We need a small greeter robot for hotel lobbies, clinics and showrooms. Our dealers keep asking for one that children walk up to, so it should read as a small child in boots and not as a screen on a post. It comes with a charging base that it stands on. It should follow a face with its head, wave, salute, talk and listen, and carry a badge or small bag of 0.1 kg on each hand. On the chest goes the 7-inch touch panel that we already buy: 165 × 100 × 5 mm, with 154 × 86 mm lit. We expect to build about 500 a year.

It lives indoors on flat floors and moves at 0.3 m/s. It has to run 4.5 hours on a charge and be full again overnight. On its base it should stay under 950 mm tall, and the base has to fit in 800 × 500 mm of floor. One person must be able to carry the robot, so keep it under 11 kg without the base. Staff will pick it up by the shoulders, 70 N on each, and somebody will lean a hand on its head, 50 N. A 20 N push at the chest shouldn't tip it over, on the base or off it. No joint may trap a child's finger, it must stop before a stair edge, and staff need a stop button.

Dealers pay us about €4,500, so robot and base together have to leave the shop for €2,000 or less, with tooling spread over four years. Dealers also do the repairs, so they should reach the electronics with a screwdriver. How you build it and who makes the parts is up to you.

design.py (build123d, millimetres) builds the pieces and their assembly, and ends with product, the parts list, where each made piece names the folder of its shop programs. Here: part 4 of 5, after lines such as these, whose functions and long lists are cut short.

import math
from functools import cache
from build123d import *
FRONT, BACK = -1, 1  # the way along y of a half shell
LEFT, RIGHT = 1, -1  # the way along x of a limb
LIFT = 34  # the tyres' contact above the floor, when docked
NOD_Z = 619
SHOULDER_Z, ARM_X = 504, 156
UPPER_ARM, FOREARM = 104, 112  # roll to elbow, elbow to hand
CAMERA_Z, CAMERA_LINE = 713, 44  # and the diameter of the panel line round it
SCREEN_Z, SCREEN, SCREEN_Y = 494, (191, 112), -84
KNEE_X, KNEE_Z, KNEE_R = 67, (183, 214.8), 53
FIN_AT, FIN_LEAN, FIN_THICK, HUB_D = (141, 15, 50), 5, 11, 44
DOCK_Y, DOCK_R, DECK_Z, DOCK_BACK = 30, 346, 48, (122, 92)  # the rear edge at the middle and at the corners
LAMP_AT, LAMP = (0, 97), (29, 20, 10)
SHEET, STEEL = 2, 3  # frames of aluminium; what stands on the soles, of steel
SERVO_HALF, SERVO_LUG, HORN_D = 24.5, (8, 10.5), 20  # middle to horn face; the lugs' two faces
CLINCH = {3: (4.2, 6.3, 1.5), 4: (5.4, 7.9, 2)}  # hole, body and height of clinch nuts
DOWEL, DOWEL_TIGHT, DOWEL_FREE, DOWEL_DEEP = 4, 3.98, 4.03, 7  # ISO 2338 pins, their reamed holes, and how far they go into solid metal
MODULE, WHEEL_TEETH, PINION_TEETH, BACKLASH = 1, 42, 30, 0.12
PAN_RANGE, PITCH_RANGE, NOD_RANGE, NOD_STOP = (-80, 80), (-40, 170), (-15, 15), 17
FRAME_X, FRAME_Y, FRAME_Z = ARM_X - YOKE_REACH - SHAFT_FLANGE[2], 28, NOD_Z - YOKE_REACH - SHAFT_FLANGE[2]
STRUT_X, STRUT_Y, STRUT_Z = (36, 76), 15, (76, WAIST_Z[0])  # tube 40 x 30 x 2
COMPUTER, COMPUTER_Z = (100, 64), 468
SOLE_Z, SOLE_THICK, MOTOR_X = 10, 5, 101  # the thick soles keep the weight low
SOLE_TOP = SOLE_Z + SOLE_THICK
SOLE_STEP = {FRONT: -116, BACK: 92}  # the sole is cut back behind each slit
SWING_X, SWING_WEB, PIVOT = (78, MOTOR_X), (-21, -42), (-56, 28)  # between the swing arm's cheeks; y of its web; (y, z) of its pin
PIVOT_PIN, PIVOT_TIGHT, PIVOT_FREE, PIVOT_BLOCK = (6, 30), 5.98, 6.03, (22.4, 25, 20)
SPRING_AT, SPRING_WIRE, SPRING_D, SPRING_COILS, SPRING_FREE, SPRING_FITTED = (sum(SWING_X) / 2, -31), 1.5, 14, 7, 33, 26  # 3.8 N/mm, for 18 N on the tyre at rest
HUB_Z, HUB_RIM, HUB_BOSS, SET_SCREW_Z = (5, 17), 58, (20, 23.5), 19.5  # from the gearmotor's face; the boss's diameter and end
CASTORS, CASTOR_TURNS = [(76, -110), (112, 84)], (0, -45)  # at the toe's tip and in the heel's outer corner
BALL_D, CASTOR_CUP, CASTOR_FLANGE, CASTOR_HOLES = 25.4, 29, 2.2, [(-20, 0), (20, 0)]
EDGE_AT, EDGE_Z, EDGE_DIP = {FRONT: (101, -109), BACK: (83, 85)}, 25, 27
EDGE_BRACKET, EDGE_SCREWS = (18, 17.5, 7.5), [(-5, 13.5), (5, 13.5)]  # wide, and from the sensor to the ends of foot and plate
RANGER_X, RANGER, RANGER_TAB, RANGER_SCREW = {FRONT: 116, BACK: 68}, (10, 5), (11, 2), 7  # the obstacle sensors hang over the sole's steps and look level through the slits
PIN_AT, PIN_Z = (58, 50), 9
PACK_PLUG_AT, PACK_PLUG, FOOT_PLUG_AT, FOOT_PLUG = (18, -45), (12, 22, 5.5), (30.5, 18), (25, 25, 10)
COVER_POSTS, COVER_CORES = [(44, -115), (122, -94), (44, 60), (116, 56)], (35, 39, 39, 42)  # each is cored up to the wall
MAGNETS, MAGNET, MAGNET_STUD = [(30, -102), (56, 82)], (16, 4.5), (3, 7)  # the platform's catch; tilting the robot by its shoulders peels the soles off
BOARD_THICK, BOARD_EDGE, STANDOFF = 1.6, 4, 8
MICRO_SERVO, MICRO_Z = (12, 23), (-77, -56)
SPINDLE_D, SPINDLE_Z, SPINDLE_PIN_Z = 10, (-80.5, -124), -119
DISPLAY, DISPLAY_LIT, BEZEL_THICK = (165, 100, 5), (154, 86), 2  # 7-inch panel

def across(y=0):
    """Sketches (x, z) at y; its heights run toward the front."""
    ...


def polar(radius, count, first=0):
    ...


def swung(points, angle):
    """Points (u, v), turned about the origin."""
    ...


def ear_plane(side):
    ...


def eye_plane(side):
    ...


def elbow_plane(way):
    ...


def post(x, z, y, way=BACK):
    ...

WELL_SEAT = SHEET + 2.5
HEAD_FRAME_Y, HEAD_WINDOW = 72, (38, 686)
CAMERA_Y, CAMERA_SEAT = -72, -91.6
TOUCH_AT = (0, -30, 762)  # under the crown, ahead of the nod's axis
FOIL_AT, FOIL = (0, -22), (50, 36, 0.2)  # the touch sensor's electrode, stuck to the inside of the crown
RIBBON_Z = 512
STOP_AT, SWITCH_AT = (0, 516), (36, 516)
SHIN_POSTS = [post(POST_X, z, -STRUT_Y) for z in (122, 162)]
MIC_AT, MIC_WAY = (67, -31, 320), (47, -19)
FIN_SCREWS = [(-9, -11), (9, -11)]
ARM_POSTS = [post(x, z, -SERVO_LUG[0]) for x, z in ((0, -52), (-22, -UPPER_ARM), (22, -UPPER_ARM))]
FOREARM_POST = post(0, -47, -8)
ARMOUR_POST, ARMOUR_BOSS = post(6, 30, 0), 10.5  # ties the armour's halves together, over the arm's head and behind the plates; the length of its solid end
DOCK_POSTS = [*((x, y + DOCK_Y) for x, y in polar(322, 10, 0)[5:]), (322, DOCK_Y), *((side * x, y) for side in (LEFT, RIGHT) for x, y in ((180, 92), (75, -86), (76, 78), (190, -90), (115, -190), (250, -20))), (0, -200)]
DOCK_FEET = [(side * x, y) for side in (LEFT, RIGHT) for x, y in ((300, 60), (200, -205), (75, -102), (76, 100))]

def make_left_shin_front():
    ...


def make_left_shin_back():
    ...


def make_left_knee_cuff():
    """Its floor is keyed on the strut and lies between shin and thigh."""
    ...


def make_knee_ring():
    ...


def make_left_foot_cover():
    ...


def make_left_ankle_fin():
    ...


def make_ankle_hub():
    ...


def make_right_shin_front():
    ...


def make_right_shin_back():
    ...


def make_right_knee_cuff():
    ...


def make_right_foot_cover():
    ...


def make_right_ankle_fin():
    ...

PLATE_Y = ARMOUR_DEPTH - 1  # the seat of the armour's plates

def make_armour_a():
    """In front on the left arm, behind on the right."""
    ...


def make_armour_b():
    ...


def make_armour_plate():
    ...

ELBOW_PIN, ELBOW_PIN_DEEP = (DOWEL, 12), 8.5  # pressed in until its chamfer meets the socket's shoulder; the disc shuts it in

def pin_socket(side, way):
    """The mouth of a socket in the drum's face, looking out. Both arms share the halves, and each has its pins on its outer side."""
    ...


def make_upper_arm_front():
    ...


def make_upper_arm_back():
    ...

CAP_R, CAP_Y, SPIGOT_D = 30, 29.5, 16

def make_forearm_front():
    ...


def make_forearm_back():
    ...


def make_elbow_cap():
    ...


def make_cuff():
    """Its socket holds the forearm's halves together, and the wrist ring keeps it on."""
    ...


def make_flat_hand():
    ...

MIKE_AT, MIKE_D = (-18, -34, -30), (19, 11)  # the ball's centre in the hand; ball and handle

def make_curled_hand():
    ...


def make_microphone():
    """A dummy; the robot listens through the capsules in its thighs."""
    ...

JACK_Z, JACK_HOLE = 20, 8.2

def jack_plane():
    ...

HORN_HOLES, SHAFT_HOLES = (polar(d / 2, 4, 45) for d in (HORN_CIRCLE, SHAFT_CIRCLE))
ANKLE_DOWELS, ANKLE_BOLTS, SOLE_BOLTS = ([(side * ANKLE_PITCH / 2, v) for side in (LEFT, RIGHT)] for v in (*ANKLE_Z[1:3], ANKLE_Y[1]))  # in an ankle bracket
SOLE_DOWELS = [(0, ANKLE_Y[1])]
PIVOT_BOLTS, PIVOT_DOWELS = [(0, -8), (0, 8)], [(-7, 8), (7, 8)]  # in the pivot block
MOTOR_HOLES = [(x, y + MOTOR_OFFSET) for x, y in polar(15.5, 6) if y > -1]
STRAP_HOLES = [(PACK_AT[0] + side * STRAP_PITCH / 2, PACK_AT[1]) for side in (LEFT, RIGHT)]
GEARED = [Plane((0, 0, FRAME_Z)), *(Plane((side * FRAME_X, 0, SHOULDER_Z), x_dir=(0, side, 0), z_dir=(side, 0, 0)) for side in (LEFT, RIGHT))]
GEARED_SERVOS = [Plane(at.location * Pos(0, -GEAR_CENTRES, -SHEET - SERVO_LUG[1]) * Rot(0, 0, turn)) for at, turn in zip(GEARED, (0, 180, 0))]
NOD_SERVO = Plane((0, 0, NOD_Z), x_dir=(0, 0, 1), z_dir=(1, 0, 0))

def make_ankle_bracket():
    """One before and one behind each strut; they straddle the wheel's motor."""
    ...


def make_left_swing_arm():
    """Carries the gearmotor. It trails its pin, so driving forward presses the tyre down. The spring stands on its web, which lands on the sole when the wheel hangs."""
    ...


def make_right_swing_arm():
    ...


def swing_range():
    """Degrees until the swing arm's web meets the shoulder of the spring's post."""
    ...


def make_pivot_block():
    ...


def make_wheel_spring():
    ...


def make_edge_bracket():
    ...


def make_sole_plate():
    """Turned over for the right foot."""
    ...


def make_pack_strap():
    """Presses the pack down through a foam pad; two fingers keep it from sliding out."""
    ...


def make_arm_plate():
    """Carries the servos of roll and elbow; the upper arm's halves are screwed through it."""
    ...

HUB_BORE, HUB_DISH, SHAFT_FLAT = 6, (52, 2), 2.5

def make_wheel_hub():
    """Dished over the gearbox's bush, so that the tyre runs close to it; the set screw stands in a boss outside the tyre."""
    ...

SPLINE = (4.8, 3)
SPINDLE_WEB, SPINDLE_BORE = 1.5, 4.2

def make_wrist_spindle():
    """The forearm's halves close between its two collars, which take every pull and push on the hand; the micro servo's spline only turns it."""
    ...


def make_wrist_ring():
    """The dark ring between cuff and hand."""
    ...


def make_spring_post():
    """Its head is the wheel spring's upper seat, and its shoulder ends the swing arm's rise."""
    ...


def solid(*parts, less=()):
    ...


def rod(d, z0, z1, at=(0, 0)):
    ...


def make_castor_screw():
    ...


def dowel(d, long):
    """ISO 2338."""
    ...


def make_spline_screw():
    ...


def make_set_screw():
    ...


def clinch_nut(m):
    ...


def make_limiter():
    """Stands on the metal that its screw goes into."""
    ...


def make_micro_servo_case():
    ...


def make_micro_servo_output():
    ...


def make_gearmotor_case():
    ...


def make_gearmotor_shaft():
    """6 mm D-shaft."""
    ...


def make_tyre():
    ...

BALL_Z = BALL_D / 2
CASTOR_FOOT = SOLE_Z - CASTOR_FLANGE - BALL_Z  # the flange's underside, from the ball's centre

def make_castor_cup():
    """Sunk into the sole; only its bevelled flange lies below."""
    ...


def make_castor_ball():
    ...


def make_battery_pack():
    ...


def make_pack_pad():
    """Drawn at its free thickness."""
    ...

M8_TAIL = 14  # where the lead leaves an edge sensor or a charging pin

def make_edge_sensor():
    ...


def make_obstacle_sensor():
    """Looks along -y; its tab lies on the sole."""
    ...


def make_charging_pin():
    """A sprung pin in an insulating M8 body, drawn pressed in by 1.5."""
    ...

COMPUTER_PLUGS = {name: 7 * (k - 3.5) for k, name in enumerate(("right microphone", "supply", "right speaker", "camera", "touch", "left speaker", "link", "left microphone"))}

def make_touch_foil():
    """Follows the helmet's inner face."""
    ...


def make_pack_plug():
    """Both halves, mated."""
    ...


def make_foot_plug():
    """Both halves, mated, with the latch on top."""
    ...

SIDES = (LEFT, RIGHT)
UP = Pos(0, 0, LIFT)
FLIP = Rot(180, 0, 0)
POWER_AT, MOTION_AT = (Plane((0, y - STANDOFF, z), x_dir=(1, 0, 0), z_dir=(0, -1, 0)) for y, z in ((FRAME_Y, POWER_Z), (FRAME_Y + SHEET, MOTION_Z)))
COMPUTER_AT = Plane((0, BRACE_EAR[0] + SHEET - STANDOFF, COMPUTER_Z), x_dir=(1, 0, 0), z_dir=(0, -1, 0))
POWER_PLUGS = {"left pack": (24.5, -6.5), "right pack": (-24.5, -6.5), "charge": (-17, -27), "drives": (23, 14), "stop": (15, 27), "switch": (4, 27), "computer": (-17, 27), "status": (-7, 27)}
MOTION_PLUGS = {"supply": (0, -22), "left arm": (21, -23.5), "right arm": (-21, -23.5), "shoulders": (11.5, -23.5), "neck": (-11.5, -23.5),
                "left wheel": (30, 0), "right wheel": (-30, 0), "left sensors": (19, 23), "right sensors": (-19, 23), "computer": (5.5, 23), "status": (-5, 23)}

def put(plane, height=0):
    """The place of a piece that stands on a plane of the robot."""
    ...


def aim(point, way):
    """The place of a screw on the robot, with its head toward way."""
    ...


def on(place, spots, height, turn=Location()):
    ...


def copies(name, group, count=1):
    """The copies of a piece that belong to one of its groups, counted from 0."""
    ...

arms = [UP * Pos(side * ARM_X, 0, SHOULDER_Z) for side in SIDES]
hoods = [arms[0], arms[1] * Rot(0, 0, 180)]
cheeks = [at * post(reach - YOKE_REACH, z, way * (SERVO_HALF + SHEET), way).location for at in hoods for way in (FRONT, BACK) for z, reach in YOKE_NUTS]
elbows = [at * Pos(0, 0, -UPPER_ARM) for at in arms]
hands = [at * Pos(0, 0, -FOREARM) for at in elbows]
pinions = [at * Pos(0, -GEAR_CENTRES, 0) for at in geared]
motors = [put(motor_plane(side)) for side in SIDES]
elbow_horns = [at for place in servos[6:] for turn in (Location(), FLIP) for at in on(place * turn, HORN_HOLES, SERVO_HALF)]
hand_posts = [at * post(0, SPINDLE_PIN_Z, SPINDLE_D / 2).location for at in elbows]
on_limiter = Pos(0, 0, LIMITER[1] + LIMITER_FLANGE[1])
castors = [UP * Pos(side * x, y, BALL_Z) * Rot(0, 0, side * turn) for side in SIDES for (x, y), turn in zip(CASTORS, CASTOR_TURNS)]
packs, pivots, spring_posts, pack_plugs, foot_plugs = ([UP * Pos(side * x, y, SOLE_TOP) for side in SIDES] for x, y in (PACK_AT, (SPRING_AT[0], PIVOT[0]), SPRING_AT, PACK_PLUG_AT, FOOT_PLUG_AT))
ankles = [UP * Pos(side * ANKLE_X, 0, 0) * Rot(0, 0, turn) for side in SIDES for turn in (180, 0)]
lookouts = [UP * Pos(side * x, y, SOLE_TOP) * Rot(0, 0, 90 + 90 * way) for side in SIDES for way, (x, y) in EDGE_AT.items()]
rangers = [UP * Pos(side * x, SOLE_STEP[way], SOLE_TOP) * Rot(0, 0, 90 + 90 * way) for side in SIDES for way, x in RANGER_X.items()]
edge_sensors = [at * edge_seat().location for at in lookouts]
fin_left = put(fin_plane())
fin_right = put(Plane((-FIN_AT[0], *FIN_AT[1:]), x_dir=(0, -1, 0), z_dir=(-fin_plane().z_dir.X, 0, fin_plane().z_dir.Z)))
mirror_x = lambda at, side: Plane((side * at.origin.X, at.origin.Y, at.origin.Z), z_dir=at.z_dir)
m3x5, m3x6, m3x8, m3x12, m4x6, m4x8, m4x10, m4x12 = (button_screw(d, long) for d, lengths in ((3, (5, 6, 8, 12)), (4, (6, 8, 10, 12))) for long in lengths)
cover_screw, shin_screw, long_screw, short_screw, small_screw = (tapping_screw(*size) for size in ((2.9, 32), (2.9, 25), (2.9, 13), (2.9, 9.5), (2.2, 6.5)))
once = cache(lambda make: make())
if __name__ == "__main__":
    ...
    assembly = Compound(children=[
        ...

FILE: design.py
        *[aim((side * MIC_AT[0], *MIC_AT[1:]), (0, 1, 0)) * solid(rod(6, -3, -0.3)) for side in SIDES],  # Microphone capsule
        UP * make_left_knee_cuff(),  # Left knee cuff-1
        UP * make_right_knee_cuff(),  # Right knee cuff-1
        *[UP * Pos(side * KNEE_X, 0, KNEE_Z[1]) * once(make_knee_ring) for side in SIDES],  # Knee ring
        UP * make_left_shin_front(),  # Left shin front-1
        UP * make_left_shin_back(),  # Left shin back-1
        UP * make_right_shin_front(),  # Right shin front-1
        UP * make_right_shin_back(),  # Right shin back-1
        *[put(mirror_x(at, side), WELL_SEAT) * shin_screw for side in SIDES for at in SHIN_POSTS],  # Shin screw
        UP * make_left_foot_cover(),  # Left foot cover-1
        UP * make_right_foot_cover(),  # Right foot cover-1
        *[aim((side * x, y, SOLE_Z), (0, 0, -1)) * cover_screw for side in SIDES for x, y in COVER_POSTS],  # Cover screw
        fin_left * make_left_ankle_fin(),  # Left ankle fin-1
        fin_right * make_right_ankle_fin(),  # Right ankle fin-1
        *[at * short_screw for place in (fin_left, fin_right) for at in on(place, FIN_SCREWS, 2.5)],  # Fin screw
        *[at * Pos(0, 0, FIN_THICK) * once(make_ankle_hub) for at in (fin_left, fin_right)],  # Ankle hub

        *[at * once(make_ankle_bracket) for at in ankles],  # Ankle bracket
        *[at * post(x, z, STRUT_Y + STEEL + 1, FRONT).location * dowel(DOWEL, 8) for at in ankles for x, z in ANKLE_DOWELS],  # Ankle dowel
        *[at * dowel(DOWEL, 8) for place in ankles for at in on(place, SOLE_DOWELS, SOLE_Z)],  # Sole dowel
        *[UP * at * once(make_sole_plate) for at in (Pos(0, 0, SOLE_Z), Pos(0, 0, SOLE_TOP) * Rot(0, 180, 0))],  # Sole plate
        *[at * clinch_nut(4) for place in ankles for at in on(place, SOLE_BOLTS, SOLE_TOP + STEEL)],  # Sole nut
        *[at * m4x10 for place in ankles for at in on(place, SOLE_BOLTS, SOLE_Z, FLIP)],  # Sole screw
        UP * make_left_swing_arm(),  # Left swing arm-1
        UP * make_right_swing_arm(),  # Right swing arm-1
        *[at * once(make_pivot_block) for at in pivots],  # Pivot block
        *[at * Pos(-PIVOT_PIN[1] / 2, 0, PIVOT[1] - SOLE_TOP) * Rot(0, 90, 0) * dowel(*PIVOT_PIN) for at in pivots],  # Pivot pin
        *[at * dowel(DOWEL, 12) for place in pivots for at in on(place, PIVOT_DOWELS, DOWEL_DEEP, FLIP)],  # Pivot dowel
        *[at * m4x12 for place in pivots for at in on(place, PIVOT_BOLTS, -SOLE_THICK, FLIP)],  # Pivot screw
        *[at * Pos(0, 0, STEEL) * once(make_wheel_spring) for at in spring_posts],  # Wheel spring
        *[at * once(make_spring_post) for at in spring_posts],  # Spring post
        *[at * Pos(0, 0, -SOLE_THICK) * FLIP * m3x12 for at in spring_posts],  # Post screw
        *[at * once(make_gearmotor_case) for at in motors],  # Gearmotor case
        *[at * once(make_gearmotor_shaft) for at in motors],  # Gearmotor shaft
        *[at * m3x6 for place in motors for at in on(place, MOTOR_HOLES, STEEL)],  # Motor screw
        *[at * once(make_wheel_hub) for at in motors],  # Wheel hub
        *[at * Pos(0, SHAFT_FLAT + 6, SET_SCREW_Z) * Rot(-90, 0, 0) * once(make_set_screw) for at in motors],  # Set screw
        *[at * once(make_tyre) for at in motors],  # Tyre
        *[at * once(make_castor_cup) for at in castors],  # Castor cup
        *[at * once(make_castor_ball) for at in castors],  # Castor ball
        *[at * once(make_castor_screw) for place in castors for at in on(place, CASTOR_HOLES, CASTOR_FOOT, FLIP)],  # Castor screw
        *[at * once(make_battery_pack) for at in packs],  # Battery pack
        *[at * once(make_pack_strap) for at in packs],  # Pack strap
        *[at * once(make_pack_pad) for at in packs],  # Pack pad
        *[aim((side * x, y, SOLE_TOP + SHEET), (0, 0, 1)) * m3x5 for side in SIDES for x, y in STRAP_HOLES],  # Strap screw
        *[at * once(make_edge_bracket) for at in lookouts],  # Edge bracket
        *[at * m3x8 for place in lookouts for at in on(place, EDGE_SCREWS, -SOLE_THICK, FLIP)],  # Edge screw
        *[at * once(make_edge_sensor) for at in edge_sensors],  # Edge sensor
        *[at * once(make_obstacle_sensor) for at in rangers],  # Obstacle sensor
        *[at * Pos(0, RANGER_SCREW, RANGER_TAB[1]) * m3x6 for at in rangers],  # Obstacle screw
        *[at * once(make_pack_plug) for at in pack_plugs],  # Pack plug
        *[at * once(make_foot_plug) for at in foot_plugs],  # Foot plug
        *[UP * Pos(side * PIN_AT[0], PIN_AT[1], SOLE_Z) * once(make_charging_pin) for side in SIDES],  # Charging pin

        *[at * once(make_armour_a) for at in hoods],  # Armour A
        *[at * once(make_armour_b) for at in hoods],  # Armour B
        *[at * clinch_nut(3) for at in cheeks],  # Armour nut
        *[at * Pos(0, 0, CLINCH[3][2]) * once(make_limiter) for at in cheeks],  # Armour sleeve
        *[at * Pos(0, 0, CLINCH[3][2]) * on_limiter * m3x6 for at in cheeks],  # Armour screw
        *[at * ARMOUR_POST.offset(WELL_SEAT).location * long_screw for at in hoods],  # Armour post screw
        *[at * Rot(0, 0, turn) * across(-PLATE_Y).location * once(make_armour_plate) for at in arms for turn in (0, 180)],  # Armour plate
        *[at * once(make_arm_plate) for at in arms],  # Arm plate
        *[at * once(make_upper_arm_front) for at in arms],  # Upper arm front
        *[at * once(make_upper_arm_back) for at in arms],  # Upper arm back
        *[arm * at.offset(WELL_SEAT).location * long_screw for arm in arms for at in ARM_POSTS],  # Upper arm screw
        *[arm * pin_socket(side, way).offset(-ELBOW_PIN_DEEP).location * dowel(*ELBOW_PIN) for arm, side in zip(arms, SIDES) for way in (FRONT, BACK)],  # Elbow pin
        *[at * once(make_forearm_front) for at in elbows],  # Forearm front
        *[at * once(make_forearm_back) for at in elbows],  # Forearm back
        *[at * FOREARM_POST.offset(WELL_SEAT).location * long_screw for at in elbows],  # Forearm screw
        *[at * once(make_limiter) for at in elbow_horns],  # Elbow sleeve
        *[at * on_limiter * m3x6 for at in elbow_horns],  # Elbow screw
        *[at * elbow_plane(way).offset(CAP_Y).location * once(make_elbow_cap) for at in elbows for way in (FRONT, BACK)],  # Elbow cap
        *[at * once(make_cuff) for at in elbows],  # Cuff
        *[at * once(make_micro_servo_case) for at in elbows],  # Wrist servo case
        *[at * once(make_micro_servo_output) for at in elbows],  # Wrist servo output
        *[at * once(make_wrist_spindle) for at in elbows],  # Wrist spindle
        *[at * once(make_wrist_ring) for at in hands],  # Wrist ring
        *[at * Pos(0, 0, SPINDLE_Z[0] - SPLINE[1] - SPINDLE_WEB) * FLIP * once(make_spline_screw) for at in elbows],  # Spline screw
        hands[0] * make_curled_hand(),  # Curled hand-1
        hands[1] * make_flat_hand(),  # Flat hand-1
        *[at * once(make_limiter) for at in hand_posts],  # Hand sleeve
        *[at * on_limiter * m3x12 for at in hand_posts],  # Hand screw
        hands[0] * Pos(MIKE_AT) * Rot(90, 0, 0) * make_microphone(),  # Hand microphone-1
    ])

    SILVER, PINK = "#d9d9dc paint", "#e2a2af paint"  # mica pigments, which screen neither touch nor radio
    ALUMINIUM, LATHE_STOCK = "aluminium 5052-H32", "aluminium 6061-T6"
    made = {
        ("ABS", SILVER): ["Platform deck", "Hatch", "Neck cover", "Helmet back", "Helmet front", "Face", "Ear cap", "Camera ring", "Waist front", "Waist back", "Left thigh front", "Left thigh back", "Right thigh front", "Right thigh back",
                          "Left knee cuff", "Right knee cuff", "Left shin front", "Left shin back", "Right shin front", "Right shin back", "Left ankle fin", "Right ankle fin", "Armour plate", "Upper arm front", "Upper arm back",
                          "Forearm front", "Forearm back", "Elbow cap", "Cuff", "Curled hand", "Flat hand"],
        ("ABS", PINK): ["Brow trim", "Headband", "Ear ring", "Chest front", "Chest back", "Screen housing", "Pelvis front", "Pelvis back", "Knee ring", "Left foot cover", "Right foot cover", "Ankle hub", "Armour A", "Armour B"],
        ("PC", "black plastic"): ["Eye"],
        ("acrylic", "clear"): ["Camera window"],
        ("acrylic", "white plastic"): ["Screen bezel"],
        ("resin", SILVER): ["Hand microphone"],
        (ALUMINIUM, "aluminium"): ["Chest frame", "Spine", "Left chest brace", "Right chest brace", "Yoke", "Head frame", "Arm plate", "Pack strap"],
        (LATHE_STOCK, "aluminium"): ["Bearing housing", "Hollow shaft", "Wheel hub", "Hip bar", "Spring post"],
        ("aluminium 6063-T6", "aluminium"): ["Left strut", "Right strut"],
        ("spring steel", "steel"): ["Wheel spring"],
        (LATHE_STOCK, "black anodised aluminium"): ["Wrist spindle", "Wrist ring"],
        ("brass C360", "brass"): ["Gear wheel", "Pivot block"],
        ("steel C45", "steel"): ["Pinion"],  # the teeth are greased
        ("mild steel S235", "zinc steel"): ["Ankle bracket", "Sole plate", "Nut bar", "Left swing arm", "Right swing arm", "Edge bracket"],
        ("galvanised steel DX51D", "zinc steel"): ["Platform bottom"],
        ("brass C360", "gold"): ["Lamp hood", "Contact pad"],
        ("FR4", "green plastic"): ["Power board", "Motion board"],
    }

    standard = {  # machine screws come with a dry nylon locking patch (DIN 267-28); no liquid thread-locker is used, since it cracks ABS
        "ISO7380 M3x5": ["Horn screw", "Strap screw"],
        "ISO7380 M3x6": ["Board screw", "Computer screw", "Pinion screw", "Armour screw", "Neck screw", "Motor screw", "Obstacle screw", "Elbow screw"],
        "ISO7380 M3x8": ["Hood screw", "Housing screw", "Yoke screw", "Servo screw", "Edge screw"],
        "ISO7380 M3x12": ["Hand screw", "Post screw"], "ISO4762 M3x10": ["Stop screw"], "ISO10642 M3x6": ["Castor screw"],
        "ISO7380 M4x6": ["Spine screw", "Brace screw", "Shelf screw"], "ISO7380 M4x8": ["Ankle screw"], "ISO7380 M4x10": ["Sole screw"], "ISO7380 M4x12": ["Hip screw", "Pivot screw"],
        "ISO2338 3x14": ["Stop pin"], "ISO2338 4x8": ["Ankle dowel", "Sole dowel"], "ISO2338 4x12": ["Hip dowel", "Pivot dowel", "Elbow pin"], "ISO2338 6x30": ["Pivot pin"],
        "TAPPING 2.2x6.5": ["Sensor screw"],
        "TAPPING 2.9x9.5": ["Platform screw", "Screen screw", "Fin screw"],
        "TAPPING 2.9x13": ["Head frame screw", "Helmet screw", "Chest screw", "Pelvis screw", "Thigh screw", "Armour post screw", "Upper arm screw", "Forearm screw"],
        "TAPPING 2.9x25": ["Shin screw"], "TAPPING 2.9x32": ["Cover screw"],
        "ISO4762 M2x6": ["Spline screw"], "ISO4026 M4x6": ["Set screw"], "ISO4032 M3": ["Magnet nut"], "ISO7089 M3": ["Magnet washer"], "ISO4032 M4": ["Pad nut"], "ISO4035 M8x1": ["Jack nut"],
        "CLINCH M3": ["Armour nut", "Neck nut"], "CLINCH M4": ["Frame nut", "Brace nut", "Shelf nut", "Ankle nut", "Sole nut"], "STANDOFF M3x8": ["Standoff", "Computer standoff"], "BEARING 6804": ["Outer ring", "Inner ring"],
        "FOOT 20x3": ["Rubber foot"], "SWITCH rocker": ["Main switch"], "JACK 5.5x2.1": ["Supply jack"],
    }

    def unit(name, grams, finish="black plastic", material="PA6", **more):
        return {"bought": name, "grams": grams, "finish": finish, "material": material, **more}

    def thread(d, pitch, z0, z1, spots=((0, 0),), male=False):
        return [{"male": male, "d": d, "pitch": pitch, "from": [u, v, z0], "to": [u, v, z1]} for u, v in spots]

    SERVO, MICRO = "serial bus servo 40 x 20, two horns, 11.1 V, 2.5 N m at 1.4 A stall, magnetic encoder", "micro bus servo 23 x 12, 11.1 V, 0.3 N m at 0.4 A stall, metal gears, magnetic encoder"
    GEARMOTOR, CASTOR, STOP = "geared DC motor 37 mm, 12 V 10 W, 56:1, 2 N m at 2 A, Hall encoder", "flanged ball castor 25.4 mm", "stop button 16 mm, latching, 1 NC, 3 A"
    units = {
        "Servo case": unit(SERVO, 54),
        "Servo output": unit(SERVO, 8, "aluminium", LATHE_STOCK, threads=thread(3, 0.5, SERVO_HALF, 20, HORN_HOLES) + thread(3, 0.5, -SERVO_HALF, -21, HORN_HOLES)),
        "Wrist servo case": unit(MICRO, 12),
        "Wrist servo output": unit(MICRO, 1, "steel", "steel C45", threads=thread(2, 0.4, SPINDLE_Z[0] - SPLINE[1], SPINDLE_Z[0] - SPLINE[1] + 6)),
        "Gearmotor case": unit(GEARMOTOR, 190, "steel", "mild steel S235", threads=thread(3, 0.5, 0, -5, MOTOR_HOLES)),
        "Gearmotor shaft": unit(GEARMOTOR, 10, "steel", "steel C45"),
        "Tyre": unit("solid rubber tyre 70 x 58 x 12", 16, "black rubber", "rubber NR"),
        "Castor cup": unit(CASTOR, 10), "Castor ball": unit(CASTOR, 67, "steel", "bearing steel 100Cr6"),
        "Battery pack": unit("lithium-ion battery pack 3S 11.1 V 3.5 Ah, 10 A, with protection board and 10k thermistor", 160, "blue plastic", "PVC"),
        "Pack pad": unit("self-adhesive foam pad 56 x 12 x 2", 0.2, "black rubber", "foam"),
        "Edge sensor": unit("infrared distance sensor M8, 5 V, 20 to 100 mm, analogue output", 6, threads=thread(8, 1, -2, STEEL, male=True)),
        "Obstacle sensor": unit("time-of-flight distance sensor 5 V, 20 to 1000 mm, field 60 degrees wide, pulse-width output", 1),
        "Charging pin": unit("sprung charging contact 5 A in an insulating M8 body", 4, threads=thread(8, 1, 0, SOLE_THICK, male=True)),
        "Dock magnet": unit("ferrite pot magnet 16 x 4.5 with M3 stud, 18 N", 5, "zinc steel", "mild steel S235", threads=thread(3, 0.5, 0, -MAGNET_STUD[1], male=True)),
        "Display": unit("7-inch touch display 1024 x 600, 5 V 2.5 W", 165, "#cfd2d6 plastic", "glass"),
        "Computer": unit("Android computer module with Wi-Fi and amplifier, 5 V 4 W", 55, "green plastic", "FR4"),
        "Camera": unit("USB camera module 32 x 32, 2 MP, 5 V 0.7 W", 22, "#10121c plastic"),
        "Touch sensor": unit("capacitive touch sensor module 5 V", 2, "green plastic", "FR4"),
        "Touch foil": unit("self-adhesive copper foil 50 x 36", 1, "copper", "copper", flexible=True),
        "Speaker": unit("speaker 40 mm, 4 ohm 3 W", 28), "Microphone capsule": unit("electret microphone 6 mm", 0.3),
        "Stop button": unit(STOP, 14, "red plastic", threads=thread(16, 1, 0, -12, male=True)),
        "Stop button nut": unit("panel nut M16x1", 2, threads=thread(16, 1, 0, 3)),
        "Charge lamp": unit("LED indicator bar 24 V 0.2 W with resistor", 1, "white plastic", "PC"),
        "Pack plug": unit("in-line connector pair MR30, 3 poles, 15 A", 3, "yellow plastic"),
        "Foot plug": unit("in-line connector pair Micro-Fit 3.0, 14 poles, 5 A", 6),
        "Stop spacer": unit("steel spacer 6 x 3.2 x 2", 0.3, "zinc steel", "mild steel S235"),
        **{f"{place} sleeve": unit("flanged compression limiter for M3, 4.5 x 2.5, flange 7", 0.3, "zinc steel", "mild steel S235") for place in ("Neck", "Armour", "Elbow", "Hand")},
        "Key": unit("parallel key DIN 6885 A 4x4x12", 1.4, "steel", "steel C45"),
        "Circlip": unit("circlip DIN 471 20x1.2", 1.3, "blackened steel", "spring steel", flexible=True),
    }
    pieces = {name: {"folder": name.lower().replace(" ", "_"), "material": material, "finish": finish} for (material, finish), names in made.items() for name in names}
    pieces |= {name: {"bought": size} for size, names in standard.items() for name in names} | units

    def each(k, **counts):
        return [copy for name, count in counts.items() for copy in copies(name.replace("_", " "), k, count)]

    def point(x, y, z):
        return [x, y, z + LIFT]

    def carried(k):
        """What turns with the shaft of a geared joint, up to the horns of the next servo."""
        return each(k, Hollow_shaft=1, Key=1, Gear_wheel=1, Stop_pin=1, Circlip=1, Inner_ring=2, Yoke=1, Yoke_screw=4, Horn_screw=8) + each(k + 3, Servo_output=1)

    HANDS, WORDS = (["Curled hand-1", "Hand microphone-1"], ["Flat hand-1"]), ("left", "right")
    GEARED_JOINTS = ("head pan", "left shoulder pitch", "right shoulder pitch")

    bodies = {
        "frame": [],
        "neck": carried(0) + each(0, Neck_cover=1, Neck_nut=4, Neck_sleeve=4, Neck_screw=4),
        "head": each(3, Servo_case=1, Nut_bar=2, Servo_screw=4) + each(0, Head_frame=1, Helmet_back=1, Helmet_front=1, Face=1, Brow_trim=1, Headband=1, Head_frame_screw=3, Helmet_screw=8, Eye=2, Ear_ring=2, Ear_cap=2, Speaker=2, Camera_ring=1, Camera_window=1, Camera=1, Touch_sensor=1, Touch_foil=1, Sensor_screw=6),
    }
    joints = [
        {"name": "head pan", "type": "hinge", "on": "frame", "moves": "neck", "at": point(0, 0, FRAME_Z), "axis": [0, 0, 1], "range": list(PAN_RANGE)},
        {"name": "head nod", "type": "hinge", "on": "neck", "moves": "head", "at": point(0, 0, NOD_Z), "axis": [1, 0, 0], "range": list(NOD_RANGE)},
    ]

    def drive(joint, by, rated, peak, speed):
        return {"joint": joint, "by": by, "rated": rated, "peak": peak, "speed": speed, "brake": False}

    drives = [drive("head nod", each(3, Servo_case=1, Servo_output=1), 0.8, 2.5, 60)]
    stops, springs = [], []
    for k, (side, word) in enumerate(zip(SIDES, WORDS)):
        x, swing, arm, seat = side * ARM_X, f"{word} swing arm", f"{word.title()} swing arm-1", (side * SPRING_AT[0], SPRING_AT[1])
        bodies |= {
            f"{word} shoulder": carried(k + 1) + each(k, Armour_A=1, Armour_B=1, Armour_nut=4, Armour_sleeve=4, Armour_screw=4, Armour_post_screw=1, Armour_plate=2),
            f"{word} upper arm": each(k + 4, Servo_case=1, Nut_bar=2, Servo_screw=4) + each(k + 6, Servo_case=1, Nut_bar=2, Servo_screw=4) + each(k, Arm_plate=1, Upper_arm_front=1, Upper_arm_back=1, Upper_arm_screw=3, Elbow_pin=2),
            f"{word} forearm": each(k + 6, Servo_output=1) + each(k, Forearm_front=1, Forearm_back=1, Forearm_screw=1, Elbow_sleeve=8, Elbow_screw=8, Elbow_cap=2, Cuff=1, Wrist_servo_case=1),
            f"{word} hand": each(k, Wrist_servo_output=1, Wrist_spindle=1, Wrist_ring=1, Spline_screw=1, Hand_sleeve=1, Hand_screw=1) + HANDS[k],
            swing: [arm, *each(k, Pivot_pin=1, Gearmotor_case=1, Motor_screw=4)],
            f"{word} wheel": each(k, Gearmotor_shaft=1, Wheel_hub=1, Set_screw=1, Tyre=1),
        }
        joints += [
            {"name": f"{word} shoulder pitch", "type": "hinge", "on": "frame", "moves": f"{word} shoulder", "at": point(side * FRAME_X, 0, SHOULDER_Z), "axis": [-1, 0, 0], "range": list(PITCH_RANGE)},
            {"name": f"{word} shoulder roll", "type": "hinge", "on": f"{word} shoulder", "moves": f"{word} upper arm", "at": point(x, 0, SHOULDER_Z), "axis": [0, -side, 0], "range": [0, 80]},
            {"name": f"{word} elbow", "type": "hinge", "on": f"{word} upper arm", "moves": f"{word} forearm", "at": point(x, 0, SHOULDER_Z - UPPER_ARM), "axis": [0, side, 0], "range": [0, 110], "after": {f"{word} shoulder roll": 80}},  # no latch: the controller limits the elbow while the arm hangs beside the body
            {"name": f"{word} wrist", "type": "hinge", "on": f"{word} forearm", "moves": f"{word} hand", "at": point(x, 0, SHOULDER_Z - UPPER_ARM + MICRO_Z[0]), "axis": [0, 0, side], "range": [-90, 90]},
            {"name": swing, "type": "hinge", "on": "frame", "moves": swing, "at": point(seat[0], *PIVOT), "axis": [1, 0, 0], "range": [0, swing_range()]},
            {"name": f"{word} wheel", "type": "hinge", "on": swing, "moves": f"{word} wheel", "at": list(motors[k].position), "axis": [1, 0, 0]},
        ]
        stops += [{"joint": swing, "at": at, "between": [arm, f"{piece}-{k + 1}"]} for at, piece in ((0, "Sole plate"), (swing_range(), "Spring post"))]
        springs.append({"copy": f"Wheel spring-{k + 1}", "from": [swing, point(*seat, SOLE_TOP + STEEL)], "to": ["frame", point(*seat, SOLE_TOP + STEEL + SPRING_FITTED)]})
        drives += [
            drive(f"{word} shoulder roll", each(k + 4, Servo_case=1, Servo_output=1), 0.8, 2.5, 90),
            drive(f"{word} elbow", each(k + 6, Servo_case=1, Servo_output=1), 0.8, 2.5, 120),
            drive(f"{word} wrist", each(k, Wrist_servo_case=1, Wrist_servo_output=1), 0.1, 0.3, 120),
            drive(f"{word} wheel", each(k, Gearmotor_case=1, Gearmotor_shaft=1), 0.6, 2, 490),
        ]
        for j, (end, (u, v)) in enumerate(zip(("toe", "heel"), CASTORS)):
            bodies[f"{word} {end} ball"] = each(2 * k + j, Castor_ball=1)
            joints.append({"name": f"{word} {end} castor", "type": "ball", "on": "frame", "moves": f"{word} {end} ball", "at": point(side * u, v, BALL_Z), "axis": [1, 0, 0], "slack": True})
    couples = []
    for k, (name, at, axis) in enumerate(zip(GEARED_JOINTS, pinions, ([0, 0, 1], [-1, 0, 0], [-1, 0, 0]))):
        bodies[f"{name} pinion"] = each(k, Servo_output=1, Pinion=1, Pinion_screw=4)
        joints.append({"name": f"{name} pinion", "type": "hinge", "on": "frame", "moves": f"{name} pinion", "at": list(at.position), "axis": axis})
        couples.append({"follows": f"{name} pinion", "drive": name, "ratio": -WHEEL_TEETH / PINION_TEETH, "between": each(k, Pinion=1, Gear_wheel=1)})
        drives.append(drive(name, each(k, Servo_case=1, Servo_output=1), 1, 3, 90))

    def joined(how, host, names):
        return [[name, host, how] for name in names]

    joins = [
        *joined("rests", "Platform deck-1", ["Hatch-1", *each(0, Sole_plate=2)]), *joined("glue", "Platform bottom-1", each(0, Rubber_foot=len(DOCK_FEET))),
        *joined("press", "Chest frame-1", each(1, Standoff=4)), *joined("press", "Spine-1", each(0, Frame_nut=4, Brace_nut=8, Standoff=4)), *joined("press", "Yoke-1", each(0, Neck_nut=4)), *joined("press", "Hip bar-1", each(0, Hip_dowel=4)),
        *joined("glue", "Helmet front-1", ["Brow trim-1", "Headband-1", "Camera ring-1", "Touch foil-1"]), *joined("glue", "Helmet back-1", each(0, Ear_ring=2)), *joined("glue", "Face-1", each(0, Eye=2)),
        ["Charge lamp-1", "Platform deck-1", "glue"], ["Camera window-1", "Camera ring-1", "glue"], ["Hand microphone-1", "Curled hand-1", "glue"],
        ["Main switch-1", "Chest back-1", "press"],  # it snaps in by its own catches, which aren't drawn
        *joined("glue", "Screen bezel-1", ["Display-1", "Screen housing-1"]), ["Display-1", "Screen housing-1", "glue"],
    ]
    for k in range(3):
        joins += joined("press", f"Bearing housing-{k + 1}", each(k, Outer_ring=2)) + joined("press", f"Gear wheel-{k + 1}", each(k, Stop_pin=1))
    for k in range(len(ankles)):
        joins += joined("press", f"Ankle bracket-{k + 1}", each(k, Sole_nut=2, Ankle_dowel=2, Sole_dowel=1))
    for k, word in enumerate(("Left", "Right")):
        n, hood = k + 1, ("AB", "BA")[k]
        joins += [
            *joined("press", f"{word} strut-1", each(k, Ankle_nut=4)), *joined("press", f"Yoke-{n + 1}", each(k, Armour_nut=4)),
            *joined("press", f"{word} swing arm-1", each(k, Pivot_pin=1)), *joined("press", f"Pivot block-{n}", each(k, Pivot_dowel=2)), *joined("glue", f"Sole plate-{n}", each(k, Pack_plug=1, Foot_plug=1)),
            *joined("press", f"{word} chest brace-1", each(k, Shelf_nut=2, Computer_standoff=2)), *joined("magnet", f"Sole plate-{n}", each(k, Dock_magnet=2)),
            *joined("glue", f"Ear ring-{n}", each(k, Ear_cap=1, Speaker=1)),
            [f"Microphone capsule-{n}", f"{word} thigh front-1", "glue"], [f"Knee ring-{n}", f"{word} knee cuff-1", "glue"], [f"Ankle hub-{n}", f"{word} ankle fin-1", "glue"],
            [f"Tyre-{n}", f"Wheel hub-{n}", "glue"], [f"Pack pad-{n}", f"Pack strap-{n}", "glue"],
            *([plate, f"Armour {half}-{n}", "glue"] for plate, half in zip(each(k, Armour_plate=2), hood)),
            *([pin, f"Upper arm {half}-{n}", "press"] for pin, half in zip(each(k, Elbow_pin=2), ("front", "back"))),
            *([cap, f"Forearm {half}-{n}", "glue"] for cap, half in zip(each(k, Elbow_cap=2), ("front", "back"))),
        ]

    def step(names, way=None, travel=60, *further):
        """Pieces that come from one way; further moves lead on outward from there."""
        names = [names] if isinstance(names, str) else names
        if further:
            return {"put": names, "path": [[v * travel for v in way], *map(list, further)]}
        return {"put": names, "from": list(way), "travel": travel} if way else {"put": names}

    def group(name, *steps):
        return {"group": name, "steps": list(steps)}

    def minus(way):
        return tuple(-v for v in way)

    ABOVE, BELOW, AHEAD, BEHIND, FORWARD_OUT = (0, 0, 1), (0, 0, -1), (0, -1, 0), (0, 1, 0), (0, -150, 0)
    OUTWARD = [tuple(at.z_dir) for at in GEARED]

    def geared_steps(k):
        out, inward = OUTWARD[k], minus(OUTWARD[k])
        near, far = ([f"{ring} ring-{2 * k + j}" for ring in ("Outer", "Inner")] for j in (1, 2))
        return [
            group(f"housing {k + 1}", step(each(k, Bearing_housing=1)), step(near, out, 20), step(far, inward, 20)),
            step(f"@housing {k + 1}", inward, 4 if k else 20, FORWARD_OUT), step(each(k, Housing_screw=2, Stop_spacer=2), out, 20), step(each(k, Stop_screw=2), out, 20),
            group(f"shaft {k + 1}", step(each(k, Hollow_shaft=1)), step(each(k, Key=1), tuple(GEARED[k].y_dir), 20), step(each(k, Gear_wheel=1), inward, 60), step(each(k, Stop_pin=1), minus(GEARED[k].y_dir), 20)),
            step(f"@shaft {k + 1}", out, 70), step(each(k, Circlip=1), inward, 6, FORWARD_OUT),
        ]

    def pinion_steps(k):
        out, inward = OUTWARD[k], minus(OUTWARD[k])
        return [step(each(k, Servo_case=1, Servo_output=1), inward, 16, FORWARD_OUT), step(each(k, Nut_bar=2), inward, 42 if k else 10, FORWARD_OUT), step(each(k, Servo_screw=4), out, 70),
                step(each(k, Pinion=1), out, 70), step(each(k, Pinion_screw=4), out, 70)]

    def brace_steps(k):
        name = f"{WORDS[k].title()} chest brace"
        return [group(name, step(f"{name}-1"), step(each(k, Shelf_nut=2), BELOW, 10, (40 * SIDES[k], 0, 0)), step(each(k, Computer_standoff=2), BEHIND, 10, (40 * SIDES[k], 0, 0))),
                step(f"@{name}", AHEAD, 100), step(each(k, Shelf_screw=2), ABOVE)]

    def yoke_steps(k):
        nuts = [step(each(2 * k - 2 + j, Armour_nut=2), (AHEAD, BEHIND)[j == k % 2], 20) if k else step(each(j, Neck_nut=2), (SIDES[j], 0, 0), 20) for j in (0, 1)]
        cover = [step(each(j, **{name: 2}), (side, 0, 0), 80) for j, side in enumerate(SIDES) for name in ("Neck_sleeve", "Neck_screw") if not k]
        return [group(f"yoke {k + 1}", step(each(k, Yoke=1)), *nuts), step(f"@yoke {k + 1}", OUTWARD[k], 30), step(each(k, Yoke_screw=4), OUTWARD[k]), *cover]

    def ankle_steps(k):
        way = (AHEAD, BEHIND)[k % 2]
        return [group(f"ankle {k + 1}", step(each(k, Ankle_bracket=1)), step(each(k, Sole_nut=2), ABOVE, 10, (0, -40 * way[1], 0)), step(each(k, Sole_dowel=1), BELOW, 20), step(each(k, Ankle_dowel=2), way, 40)),
                step(f"@ankle {k + 1}", way, 80), step(each(k, Ankle_screw=2), way, 80)]

    def sole_steps(k):
        word, out = ("Left", "Right")[k], (SIDES[k], 0, 0)
        return [
            step(each(k, Sole_plate=1)), *(step(each(2 * k + j, Castor_cup=1, Castor_ball=1), BELOW, 30) for j in (0, 1)), step(each(k, Castor_screw=4), BELOW, 20), step(each(k, Pack_plug=1, Foot_plug=1), ABOVE),
            group(f"{word} drive", step(each(k, Pivot_block=1)), step(each(k, Pivot_dowel=2), BELOW, 20), step(f"{word} swing arm-1", BEHIND, 40), step(each(k, Pivot_pin=1), out, 40),
                  step(each(k, Gearmotor_case=1, Gearmotor_shaft=1), minus(out), 80), step(each(k, Motor_screw=4), out, 30), step(each(k, Wheel_hub=1), out, 30), step(each(k, Set_screw=1), ABOVE, 90), step(each(k, Tyre=1), out, 30)),
            step(f"@{word} drive", ABOVE, 40), step(each(k, Pivot_screw=2), BELOW, 30), step(each(k, Wheel_spring=1), ABOVE), step(each(k, Spring_post=1), ABOVE), step(each(k, Post_screw=1), BELOW, 30),
            step(each(k, Battery_pack=1), ABOVE), group(f"{word} strap", step(each(k, Pack_strap=1)), step(each(k, Pack_pad=1), BELOW, 30)), step(f"@{word} strap", ABOVE), step(each(k, Strap_screw=2), ABOVE),
            *(s for j in (2 * k, 2 * k + 1) for s in (
                group(f"lookout {j + 1}", step(each(j, Edge_bracket=1)), step(each(j, Edge_sensor=1), tuple(edge_sensors[j].z_axis.direction), 30)), step(f"@lookout {j + 1}", ABOVE))),
            step(each(k, Edge_screw=4), BELOW, 30), step(each(k, Obstacle_sensor=2, Charging_pin=1), ABOVE, 70), step(each(k, Obstacle_screw=2), ABOVE, 70),
        ]

    def leg_steps(k):
        """The leads go down the strut with their plugs on, before the shells' screw wells cross it."""
        word, out = ("Left", "Right")[k], (SIDES[k], 0, 0)
        return [
            group(f"{word} thigh", step(f"{word} thigh front-1"), step(each(k, Microphone_capsule=1), BEHIND, 50)),
            step(f"@{word} thigh", AHEAD, 80), step(f"{word} thigh back-1", BEHIND, 80), step(each(k, Thigh_screw=2), BEHIND, 80),
            group(f"{word} knee", step(f"{word} knee cuff-1"), step(each(k, Knee_ring=1), ABOVE, 50)), step(f"@{word} knee", BELOW, 190),
            *ankle_steps(2 * k), *ankle_steps(2 * k + 1),
            step(f"{word} shin front-1", AHEAD, 90), step(f"{word} shin back-1", BEHIND, 100), step(each(k, Shin_screw=2), BEHIND, 100),
            step(f"{word} foot cover-1", BELOW, 90),
            group(f"{word} sole", *sole_steps(k)), step(f"@{word} sole", BELOW, 80), step(each(k, Sole_screw=4, Cover_screw=4), BELOW, 50),
            step(f"{word} ankle fin-1", out, 30), step(each(k, Fin_screw=2), tuple((fin_left, fin_right)[k].z_axis.direction), 30), step(each(k, Ankle_hub=1), tuple((fin_left, fin_right)[k].z_axis.direction), 30),
        ]

    def arm_steps(k):
        """The arm is closed with its lead hanging out; the plug goes through the shaft to the motion board while the chest is still open."""
        word, out = WORDS[k], (SIDES[k], 0, 0)
        wrist = group(f"{word} wrist", step(each(k, Wrist_servo_case=1, Wrist_servo_output=1)), step(each(k, Wrist_spindle=1), BELOW, 20), step(each(k, Spline_screw=1), BELOW))
        return [
            group(f"{word} arm", step(each(k, Arm_plate=1)), *(step(each(j, Servo_case=1, Servo_output=1), AHEAD, 50) for j in (k + 4, k + 6)),
                  step(each(k + 4, Nut_bar=2) + each(k + 6, Nut_bar=2), BEHIND, 40), step(each(k + 4, Servo_screw=4) + each(k + 6, Servo_screw=4), AHEAD, 30),
                  step(each(k, Upper_arm_front=1), AHEAD, 40), step(each(k, Upper_arm_back=1), BEHIND, 40), step(each(k, Upper_arm_screw=3), BEHIND, 50),
                  step(each(2 * k, Elbow_pin=1), AHEAD, 20), step(each(2 * k + 1, Elbow_pin=1), BEHIND, 20),
                  step(each(k, Forearm_front=1), AHEAD, 40), step(each(2 * k, Elbow_sleeve=4), AHEAD, 20), step(each(2 * k, Elbow_screw=4), AHEAD, 20), wrist, step(f"@{word} wrist", BEHIND, 50),
                  step(each(k, Forearm_back=1), BEHIND, 50), step(each(2 * k + 1, Elbow_sleeve=4), BEHIND, 20), step(each(2 * k + 1, Elbow_screw=4) + each(k, Forearm_screw=1), BEHIND, 50),
                  step(each(2 * k, Elbow_cap=1), AHEAD, 20), step(each(2 * k + 1, Elbow_cap=1), BEHIND, 20), step(each(k, Cuff=1), BELOW, 40), step(each(k, Wrist_ring=1), BELOW, 30),
                  step(HANDS[k][0], BELOW, 30), step(each(k, Hand_sleeve=1), BEHIND, 50), step(each(k, Hand_screw=1), BEHIND, 50), *(step(name, AHEAD, 80) for name in HANDS[k][1:])),
            step(f"@{word} arm", out, 90), step(each(2 * k + 2, Horn_screw=4), AHEAD, 80), step(each(2 * k + 3, Horn_screw=4), BEHIND, 80),
        ]

    def armour_steps(k):
        front, back = (f"Armour {half}-{k + 1}" for half in ("AB", "BA")[k])
        return [
            step(front, AHEAD, 100), step(back, BEHIND, 100), step(each(2 * k + k, Armour_sleeve=2), AHEAD, 80), step(each(2 * k + 1 - k, Armour_sleeve=2), BEHIND, 80),
            step(each(2 * k + k, Armour_screw=2), AHEAD, 80), step(each(2 * k + 1 - k, Armour_screw=2), BEHIND, 80), step(each(k, Armour_post_screw=1), (BEHIND, AHEAD)[k], 80),
            step(each(2 * k, Armour_plate=1), AHEAD, 60), step(each(2 * k + 1, Armour_plate=1), BEHIND, 60),
        ]

    order = [
        step("Platform deck-1"), step("Charge lamp-1", ABOVE, 20), step("Lamp hood-1", ABOVE, 20), step(each(0, Hood_screw=2), BELOW), step(each(0, Contact_pad=2), ABOVE, 40), step(each(0, Pad_nut=2), BELOW),
        step(each(0, Dock_magnet=4), ABOVE, 40), step(each(0, Magnet_washer=4), BELOW), step(each(0, Magnet_nut=4), BELOW),
        step("Supply jack-1", tuple(jack_plane().z_dir), 30), step("Jack nut-1", minus(jack_plane().z_dir), 13, (0, 0, -50)), step("Platform bottom-1", BELOW, 20),
        step(each(0, Platform_screw=len(DOCK_POSTS), Rubber_foot=len(DOCK_FEET)), BELOW, 20), step("Hatch-1", ABOVE, 20),
        group(
            "robot",
            step("Spine-1"), step(each(0, Frame_nut=4), AHEAD), step(each(0, Standoff=4), BEHIND, 20), step("Hip bar-1", AHEAD), *(step(each(k, Hip_dowel=2), (side, 0, 0), 20) for k, side in enumerate(SIDES)),
            *(step(each(k, Brace_nut=4), (-side, 0, 0), 10, (0, 0, 60)) for k, side in enumerate(SIDES)), step("Power board-1", AHEAD), step(each(0, Board_screw=4), AHEAD),
            *(s for k, (side, word) in enumerate(zip(SIDES, ("Left", "Right"))) for s in (
                group(f"{word} leg", step(f"{word} strut-1"), *(step(each(2 * k + j, Ankle_nut=2), way, 8, (0, 0, -40)) for j, way in enumerate((BEHIND, AHEAD)))),
                step(f"@{word} leg", (side, 0, 0)), step(each(k, Hip_screw=4), (side, 0, 0)))),
            group("chest", step("Chest frame-1"), step(each(1, Standoff=4), BEHIND, 20), *(s for k in range(3) for s in geared_steps(k)), *pinion_steps(1), *pinion_steps(2), *brace_steps(0), *brace_steps(1), *pinion_steps(0),
                  step("Neck cover-1", ABOVE, 50), *(s for k in range(3) for s in yoke_steps(k)),
                  step("Motion board-1", AHEAD, 8, (0, 0, -120)), step(each(1, Board_screw=4), AHEAD, 100)),
            step("@chest", ABOVE, 80), step(each(0, Spine_screw=4), BEHIND), *(step(each(k, Brace_screw=4), (side, 0, 0), 150) for k, side in enumerate(SIDES)),
            *leg_steps(0), *leg_steps(1),
            step("Waist front-1", AHEAD, 80), step("Waist back-1", BEHIND, 80),
            step("Pelvis front-1", AHEAD, 170), step("Pelvis back-1", BEHIND, 130), step(each(0, Pelvis_screw=2), BEHIND, 130),
            *arm_steps(0), *arm_steps(1),
            group("nod", step("Head frame-1"), step(each(3, Servo_case=1, Servo_output=1), (1, 0, 0)), step(each(3, Nut_bar=2), (-1, 0, 0), 40), step(each(3, Servo_screw=4), (1, 0, 0), 30)),
            step("@nod", ABOVE), step(each(0, Horn_screw=4), (1, 0, 0), 200), step(each(1, Horn_screw=4), (-1, 0, 0), 200),
            step("Helmet back-1", BEHIND, 150), step(each(0, Head_frame_screw=3), AHEAD, 220),
            group("face", step("Face-1"), *(step(each(k, Eye=1), tuple(eye_plane(side).z_dir), 30) for k, side in enumerate(SIDES))), step("@face", AHEAD, 150), step(each(1, Helmet_screw=4), BEHIND, 150),
            group("helmet", step("Helmet front-1"), step("Camera ring-1", AHEAD, 20), step("Camera window-1", AHEAD, 20), step("Touch foil-1", BEHIND, 120), step(["Camera-1", "Touch sensor-1"], BEHIND, 120), step(each(0, Sensor_screw=6), BEHIND, 120)),
            step("@helmet", AHEAD, 150), step(each(0, Helmet_screw=4), BEHIND, 150), step("Brow trim-1", AHEAD), step("Headband-1", ABOVE, 130),
            *(s for k, side in enumerate(SIDES) for s in (
                group(f"ear {k + 1}", step(each(k, Ear_ring=1)), step(each(k, Speaker=1), minus(ear_plane(side).z_dir), 30), step(each(k, Ear_cap=1), tuple(ear_plane(side).z_dir), 30)),
                step(f"@ear {k + 1}", tuple(ear_plane(side).z_dir), 20, FORWARD_OUT))),
            # Every lead is plugged while the chest is open; the display's ribbon last, with the front held before it
            step("Computer-1", AHEAD, 110), step(each(0, Computer_screw=4), AHEAD, 110),
            group("back", step("Chest back-1"), step(["Stop button-1", "Main switch-1"], BEHIND, 40), step("Stop button nut-1", AHEAD, 80)),
            group("screen", step("Screen housing-1"), step("Display-1", AHEAD, 40), step("Screen bezel-1", AHEAD, 40)),
            group("front", step("Chest front-1"), step("@screen", AHEAD, 40), step(each(0, Screen_screw=4), BEHIND, 110)),
            step("@back", BEHIND, 110), step("@front", AHEAD, 180), step(each(0, Chest_screw=4), BEHIND, 110),
            *armour_steps(0), *armour_steps(1),
        ),
        step("@robot", ABOVE),
    ]

    def lead(d, *runs, finish="black rubber"):
        """A cable along runs (body, corner, corner, ...); each corner is rounded as widely as its two legs allow."""
        lift = {"platform": 0}
        stops = [("frame" if body in lift else body, Vector(p) + Vector(0, 0, lift.get(body, LIFT))) for body, *corners in runs for p in corners]
        legs = [b - a for (_, a), (_, b) in zip(stops, stops[1:])]
        bends = [0, *(math.tan(math.radians(a.get_angle(b)) / 2) for a, b in zip(legs, legs[1:])), 0]
        room = [(leg.length - 0.5) / max(a + b, 1e-6) for leg, a, b in zip(legs, bends, bends[1:])]
        marks = [(*stops[0], legs[0])]
        for k, (body, p) in enumerate(stops[1:-1]):
            run = max(bends[k + 1] * min(room[k], room[k + 1], 3.5 * d + 1.5), 1)
            marks += [(body, p - legs[k].normalized() * run, legs[k]), (body, p + legs[k + 1].normalized() * run, legs[k + 1])]
        marks.append((*stops[-1], legs[-1]))
        marks = [m for k, m in enumerate(marks) if k == len(marks) - 1 or k == 0 or (m[1] - marks[k + 1][1]).length > 1]
        return {"d": d, "finish": finish, "through": [[body, [round(v, 2) for v in p], [round(v, 3) for v in way.normalized()]] for body, p, way in marks]}

    def wires(count, d, *runs):
        """Single wires, laid up round one line."""
        line = [(body, Vector(p)) for body, *corners in runs for p in corners]
        ways, strands = [(b - a).normalized() for (_, a), (_, b) in zip(line, line[1:])], []
        for spot, colour in zip(polar(d / 2 / math.sin(math.pi / count), count), ("red", "black", "white")):
            shift, corners = Plane((0, 0, 0), z_dir=ways[0]).from_local_coords(spot), []
            for (body, p), a, b in zip(line, [ways[0], *ways], [*ways, ways[-1]]):
                mitre = (a + b).normalized()
                corners.append((body, p + shift - a * shift.dot(mitre) / a.dot(mitre)))
                shift -= mitre * 2 * shift.dot(mitre)
            strands.append(lead(d, *corners, finish=f"{colour} rubber"))
        return strands

    def bus(*runs):
        """Supply, ground and data of the servos, in AWG 22."""
        return wires(3, 1.5, *runs)

    def plug(board, name, out=14):
        """Two corners: in front of a board's plug, and on it."""
        at, plugs = {"power": (POWER_AT, POWER_PLUGS), "motion": (MOTION_AT, MOTION_PLUGS)}[board]
        return [at.from_local_coords((*plugs[name], BOARD_THICK + height)) for height in (out, 0)]

    def switch_wires(d, name, out, corners, end):
        """From the two pins of a plug on the power board, round the spine, and from below onto a switch's two terminals."""
        line = [*plug("power", name, out)[::-1], *map(Vector, corners)]
        terminals = [Vector(end) - Vector(0, 0, below) for below in (20, 0)]
        return [lead(d, ("frame", *(p + Vector(side * 1.2, 0, 0) for p in line), *(p + Vector(side * 3.5, 0, 0) for p in terminals)), finish=f"{colour} rubber")
                for side, colour in zip(SIDES, ("red", "black"))]

    def to_computer(name):
        """Three corners: under the computer's lower edge, and up into its socket."""
        return [COMPUTER_AT.from_local_coords((COMPUTER_PLUGS[name], -COMPUTER[1] / 2 - below, height)) for below, height in ((12, -18), (12, 3.3), (0, 3.3))]

    def ribbon():
        """Folded twice behind the chest's front, which it lets 180 forward; it is the only lead to that cover."""
        y, top, (low, high) = COMPUTER_AT.origin.Y - BOARD_THICK - 1, COMPUTER_Z + COMPUTER[1] / 2, (444, 532)
        return [(0, y, top), (0, y, high), (0, y - 4, high), (0, y - 4, low), (0, y - 8, low), (0, y - 8, RIBBON_Z), (0, SCREEN_Y + BEZEL_THICK + DISPLAY[2], RIBBON_Z)]

    def socket(at, side, out=9):
        """Two corners: in a servo's socket, and beside it."""
        return [at.from_local_coords((21, side * y, -13.5)) for y in (7, 7 + out)]

    def sided(side, corners, at=(0, 0, 0)):
        return [(side * (at[0] + x), at[1] + y, at[2] + z) for x, y, z in corners]

    def up_the_leg(lane, top):
        """Inside the strut, beside the screw wells, and out at its open top."""
        return [(44, lane, STRUT_Z[0]), (44, lane, top)]

    def foot_plug(x, way, out):
        """Two corners: before the foot's plug, and on it. The leg's leads leave its front, the sole's its back."""
        return [(x, FOOT_PLUG_AT[1] + way * (FOOT_PLUG[1] / 2 + by), SOLE_TOP + FOOT_PLUG[2] / 2) for by in (out, 0)]

    def from_the_foot(x, lane):
        """The loop lets the sole down far enough to be unplugged."""
        far, near = foot_plug(x, FRONT, 38)
        return [near, far, (x, far[1], 42), (x + 4, 22, 38), (x + 6, 22, 61), (x + 6, lane, 61), *up_the_leg(lane, 389)]

    def sensor_tail(way, out):
        y, z = swung([(1, 0)], EDGE_DIP)[0]
        return [(EDGE_AT[way][0], EDGE_AT[way][1] - way * y * (M8_TAIL + by), EDGE_Z + z * (M8_TAIL + by)) for by in (0, out)]

    def ranger_tail(way):
        return [(RANGER_X[way], SOLE_STEP[way] - way * back, SOLE_TOP + RANGER_TAB[1] + up) for back, up in ((-1, 0), (2, 10), (14, 18))]

    # Rails; on each board, plugs that would do harm if swapped are of different kinds
    #   19 V, 2.4 A: a mains adapter, through the platform's jack, its pads and the two sprung pins, behind a 3 A fuse and a surge diode. The platform's lamp shows that it is there.
    #   11.1 V battery, 20 A: two 3S packs on AWG 16, each behind its own 10 A fuse and ideal diode, so that neither feeds the other. Each has its own charger of 12.6 V and 1 A, which watches its thermistor.
    #   11.1 V drives, 16 A with every motor stalled: switched by two MOSFETs in parallel that conduct only while the main switch is on and the stop button is closed. A surge diode takes what the motors give back.
    #   5 V, 3 A: step-down converter behind a 3 A fuse and the main switch, fed by the adapter when docked and else by the packs, for computer, display, camera, speakers and touch sensor.
    #   5 V, 0.3 A: step-down converter on the motion board, for its controller, the wheel encoders and the feet's sensors. The status lead feeds it from the main switch, past the stop button.
    # Loads
    #   Servos: four branches, each behind a 3.5 A fuse. Roll, elbow and wrist of each arm, 3.2 A; both shoulder pitches, 2.8 A; pan and nod, 2.8 A. Drivers and encoders are in the servos,
    #     which are set to give way at their rated torque when they are held or pushed. No axis has a brake, and there is no fan.
    #   Each wheel: a DRV8871 limited to 2 A, and two encoder inputs, through one six-core lead. Each of the four edge sensors: an analogue input; each of the four obstacle sensors: a pulse input; one six-core lead a foot.
    #   Battery voltage, charging, docked, and the drives' rail, which tells that the stop button is pressed: one input of the motion board each.
    #   Camera, speakers, touch sensor, microphones and the motion board's serial link: the computer's plugs. The screen shows the state of charge.
    jack_tail = jack_plane().offset(-13).origin

    cables = [
        lead(2, ("platform", jack_tail, (0, LAMP_AT[1] - 2, JACK_Z), (0, LAMP_AT[1] - 2, DECK_Z + 1.5))),
        *wires(2, 2.6, ("frame", *plug("power", "drives", 27)[::-1], *plug("motion", "supply", 29))),
        lead(2.5, ("frame", *plug("power", "computer", 16)[::-1], *to_computer("supply"))),
        lead(2, ("frame", *plug("power", "status", 14)[::-1], *plug("motion", "status", 16))),
        lead(2, ("frame", *plug("motion", "computer", 13)[::-1], (14, -24, 468), *to_computer("link"))),
        *switch_wires(1.8, "switch", 48, [(47, -29, 427), (47, 42, 427)], (SWITCH_AT[0], 47, SWITCH_AT[1] - 2.4)),
        *switch_wires(1.4, "stop", 44, [(42, -26, 423), (42, 37, 423)], (STOP_AT[0], 42, STOP_AT[1] - 5)),
        lead(0.3, ("frame", *ribbon())),
        lead(0.8, ("head", (-6, TOUCH_AT[1] + 1.2, TOUCH_AT[2]), (-6, FOIL_AT[1], TOUCH_AT[2]), make_touch_foil().find_intersection_points(Axis((-6, FOIL_AT[1], 0), (0, 0, 1)))[0][0])),
        *bus(("frame", *plug("motion", "shoulders", 19)[::-1], (34, -30, 451), *socket(GEARED_SERVOS[1], LEFT, 10)[::-1])),
        *bus(("frame", *socket(GEARED_SERVOS[1], RIGHT, 10), (36, -29, 485), (-36, -29, 485), *socket(GEARED_SERVOS[2], LEFT, 10)[::-1])),
        *bus(("frame", *plug("motion", "neck", 22)[::-1], (31, -14, 498), (35, -32, 512), (36, -53, 512), *socket(GEARED_SERVOS[0], -1, 10)[::-1])),
        *bus(("frame", *socket(GEARED_SERVOS[0], 1, 11), (21, -18, 492), (-1.5, 3.5, 492), (-1.5, 3.5, 512)), ("neck", (-1.5, 3.5, 586), (-1.5, 3.5, 601)), ("head", (-9, 23, 603), *socket(NOD_SERVO, -1, 16)[::-1])),
    ]
    # Through the neck's bore: the lane (x, y), and the way on in the head
    head_leads = {
        "camera": (2.5, (-1, -3.5), [(-1, -25, 602), (0, -32, CAMERA_Z - 12), (0, CAMERA_Y + 4.5, CAMERA_Z - 12)]),
        "touch": (2, (3, -2.5), [(3, -21, 601), (3, -14, TOUCH_AT[2]), (0, TOUCH_AT[1] + 4, TOUCH_AT[2])]),
        **{f"{word} speaker": (1.2, lane, [(lane[0], y, 599), (lane[0] - side * 6, *HEAD_WINDOW), (side * 66, *HEAD_WINDOW), *(ear_plane(side).from_local_coords((6, 0, z)) for z in (-18, -8.5))])
           for side, word, lane, y in zip(SIDES, WORDS, ((3, 1.5), (-4.2, 0)), (26, 30))},
    }
    for name, (d, lane, onward) in head_leads.items():
        runs = ("frame", *to_computer(name)[::-1], (*lane, 484), (*lane, 512)), ("neck", (*lane, 586), (*lane, 598.5)), ("head", *onward)
        cables += wires(2, d, *runs) if "speaker" in name else [lead(d, *runs)]
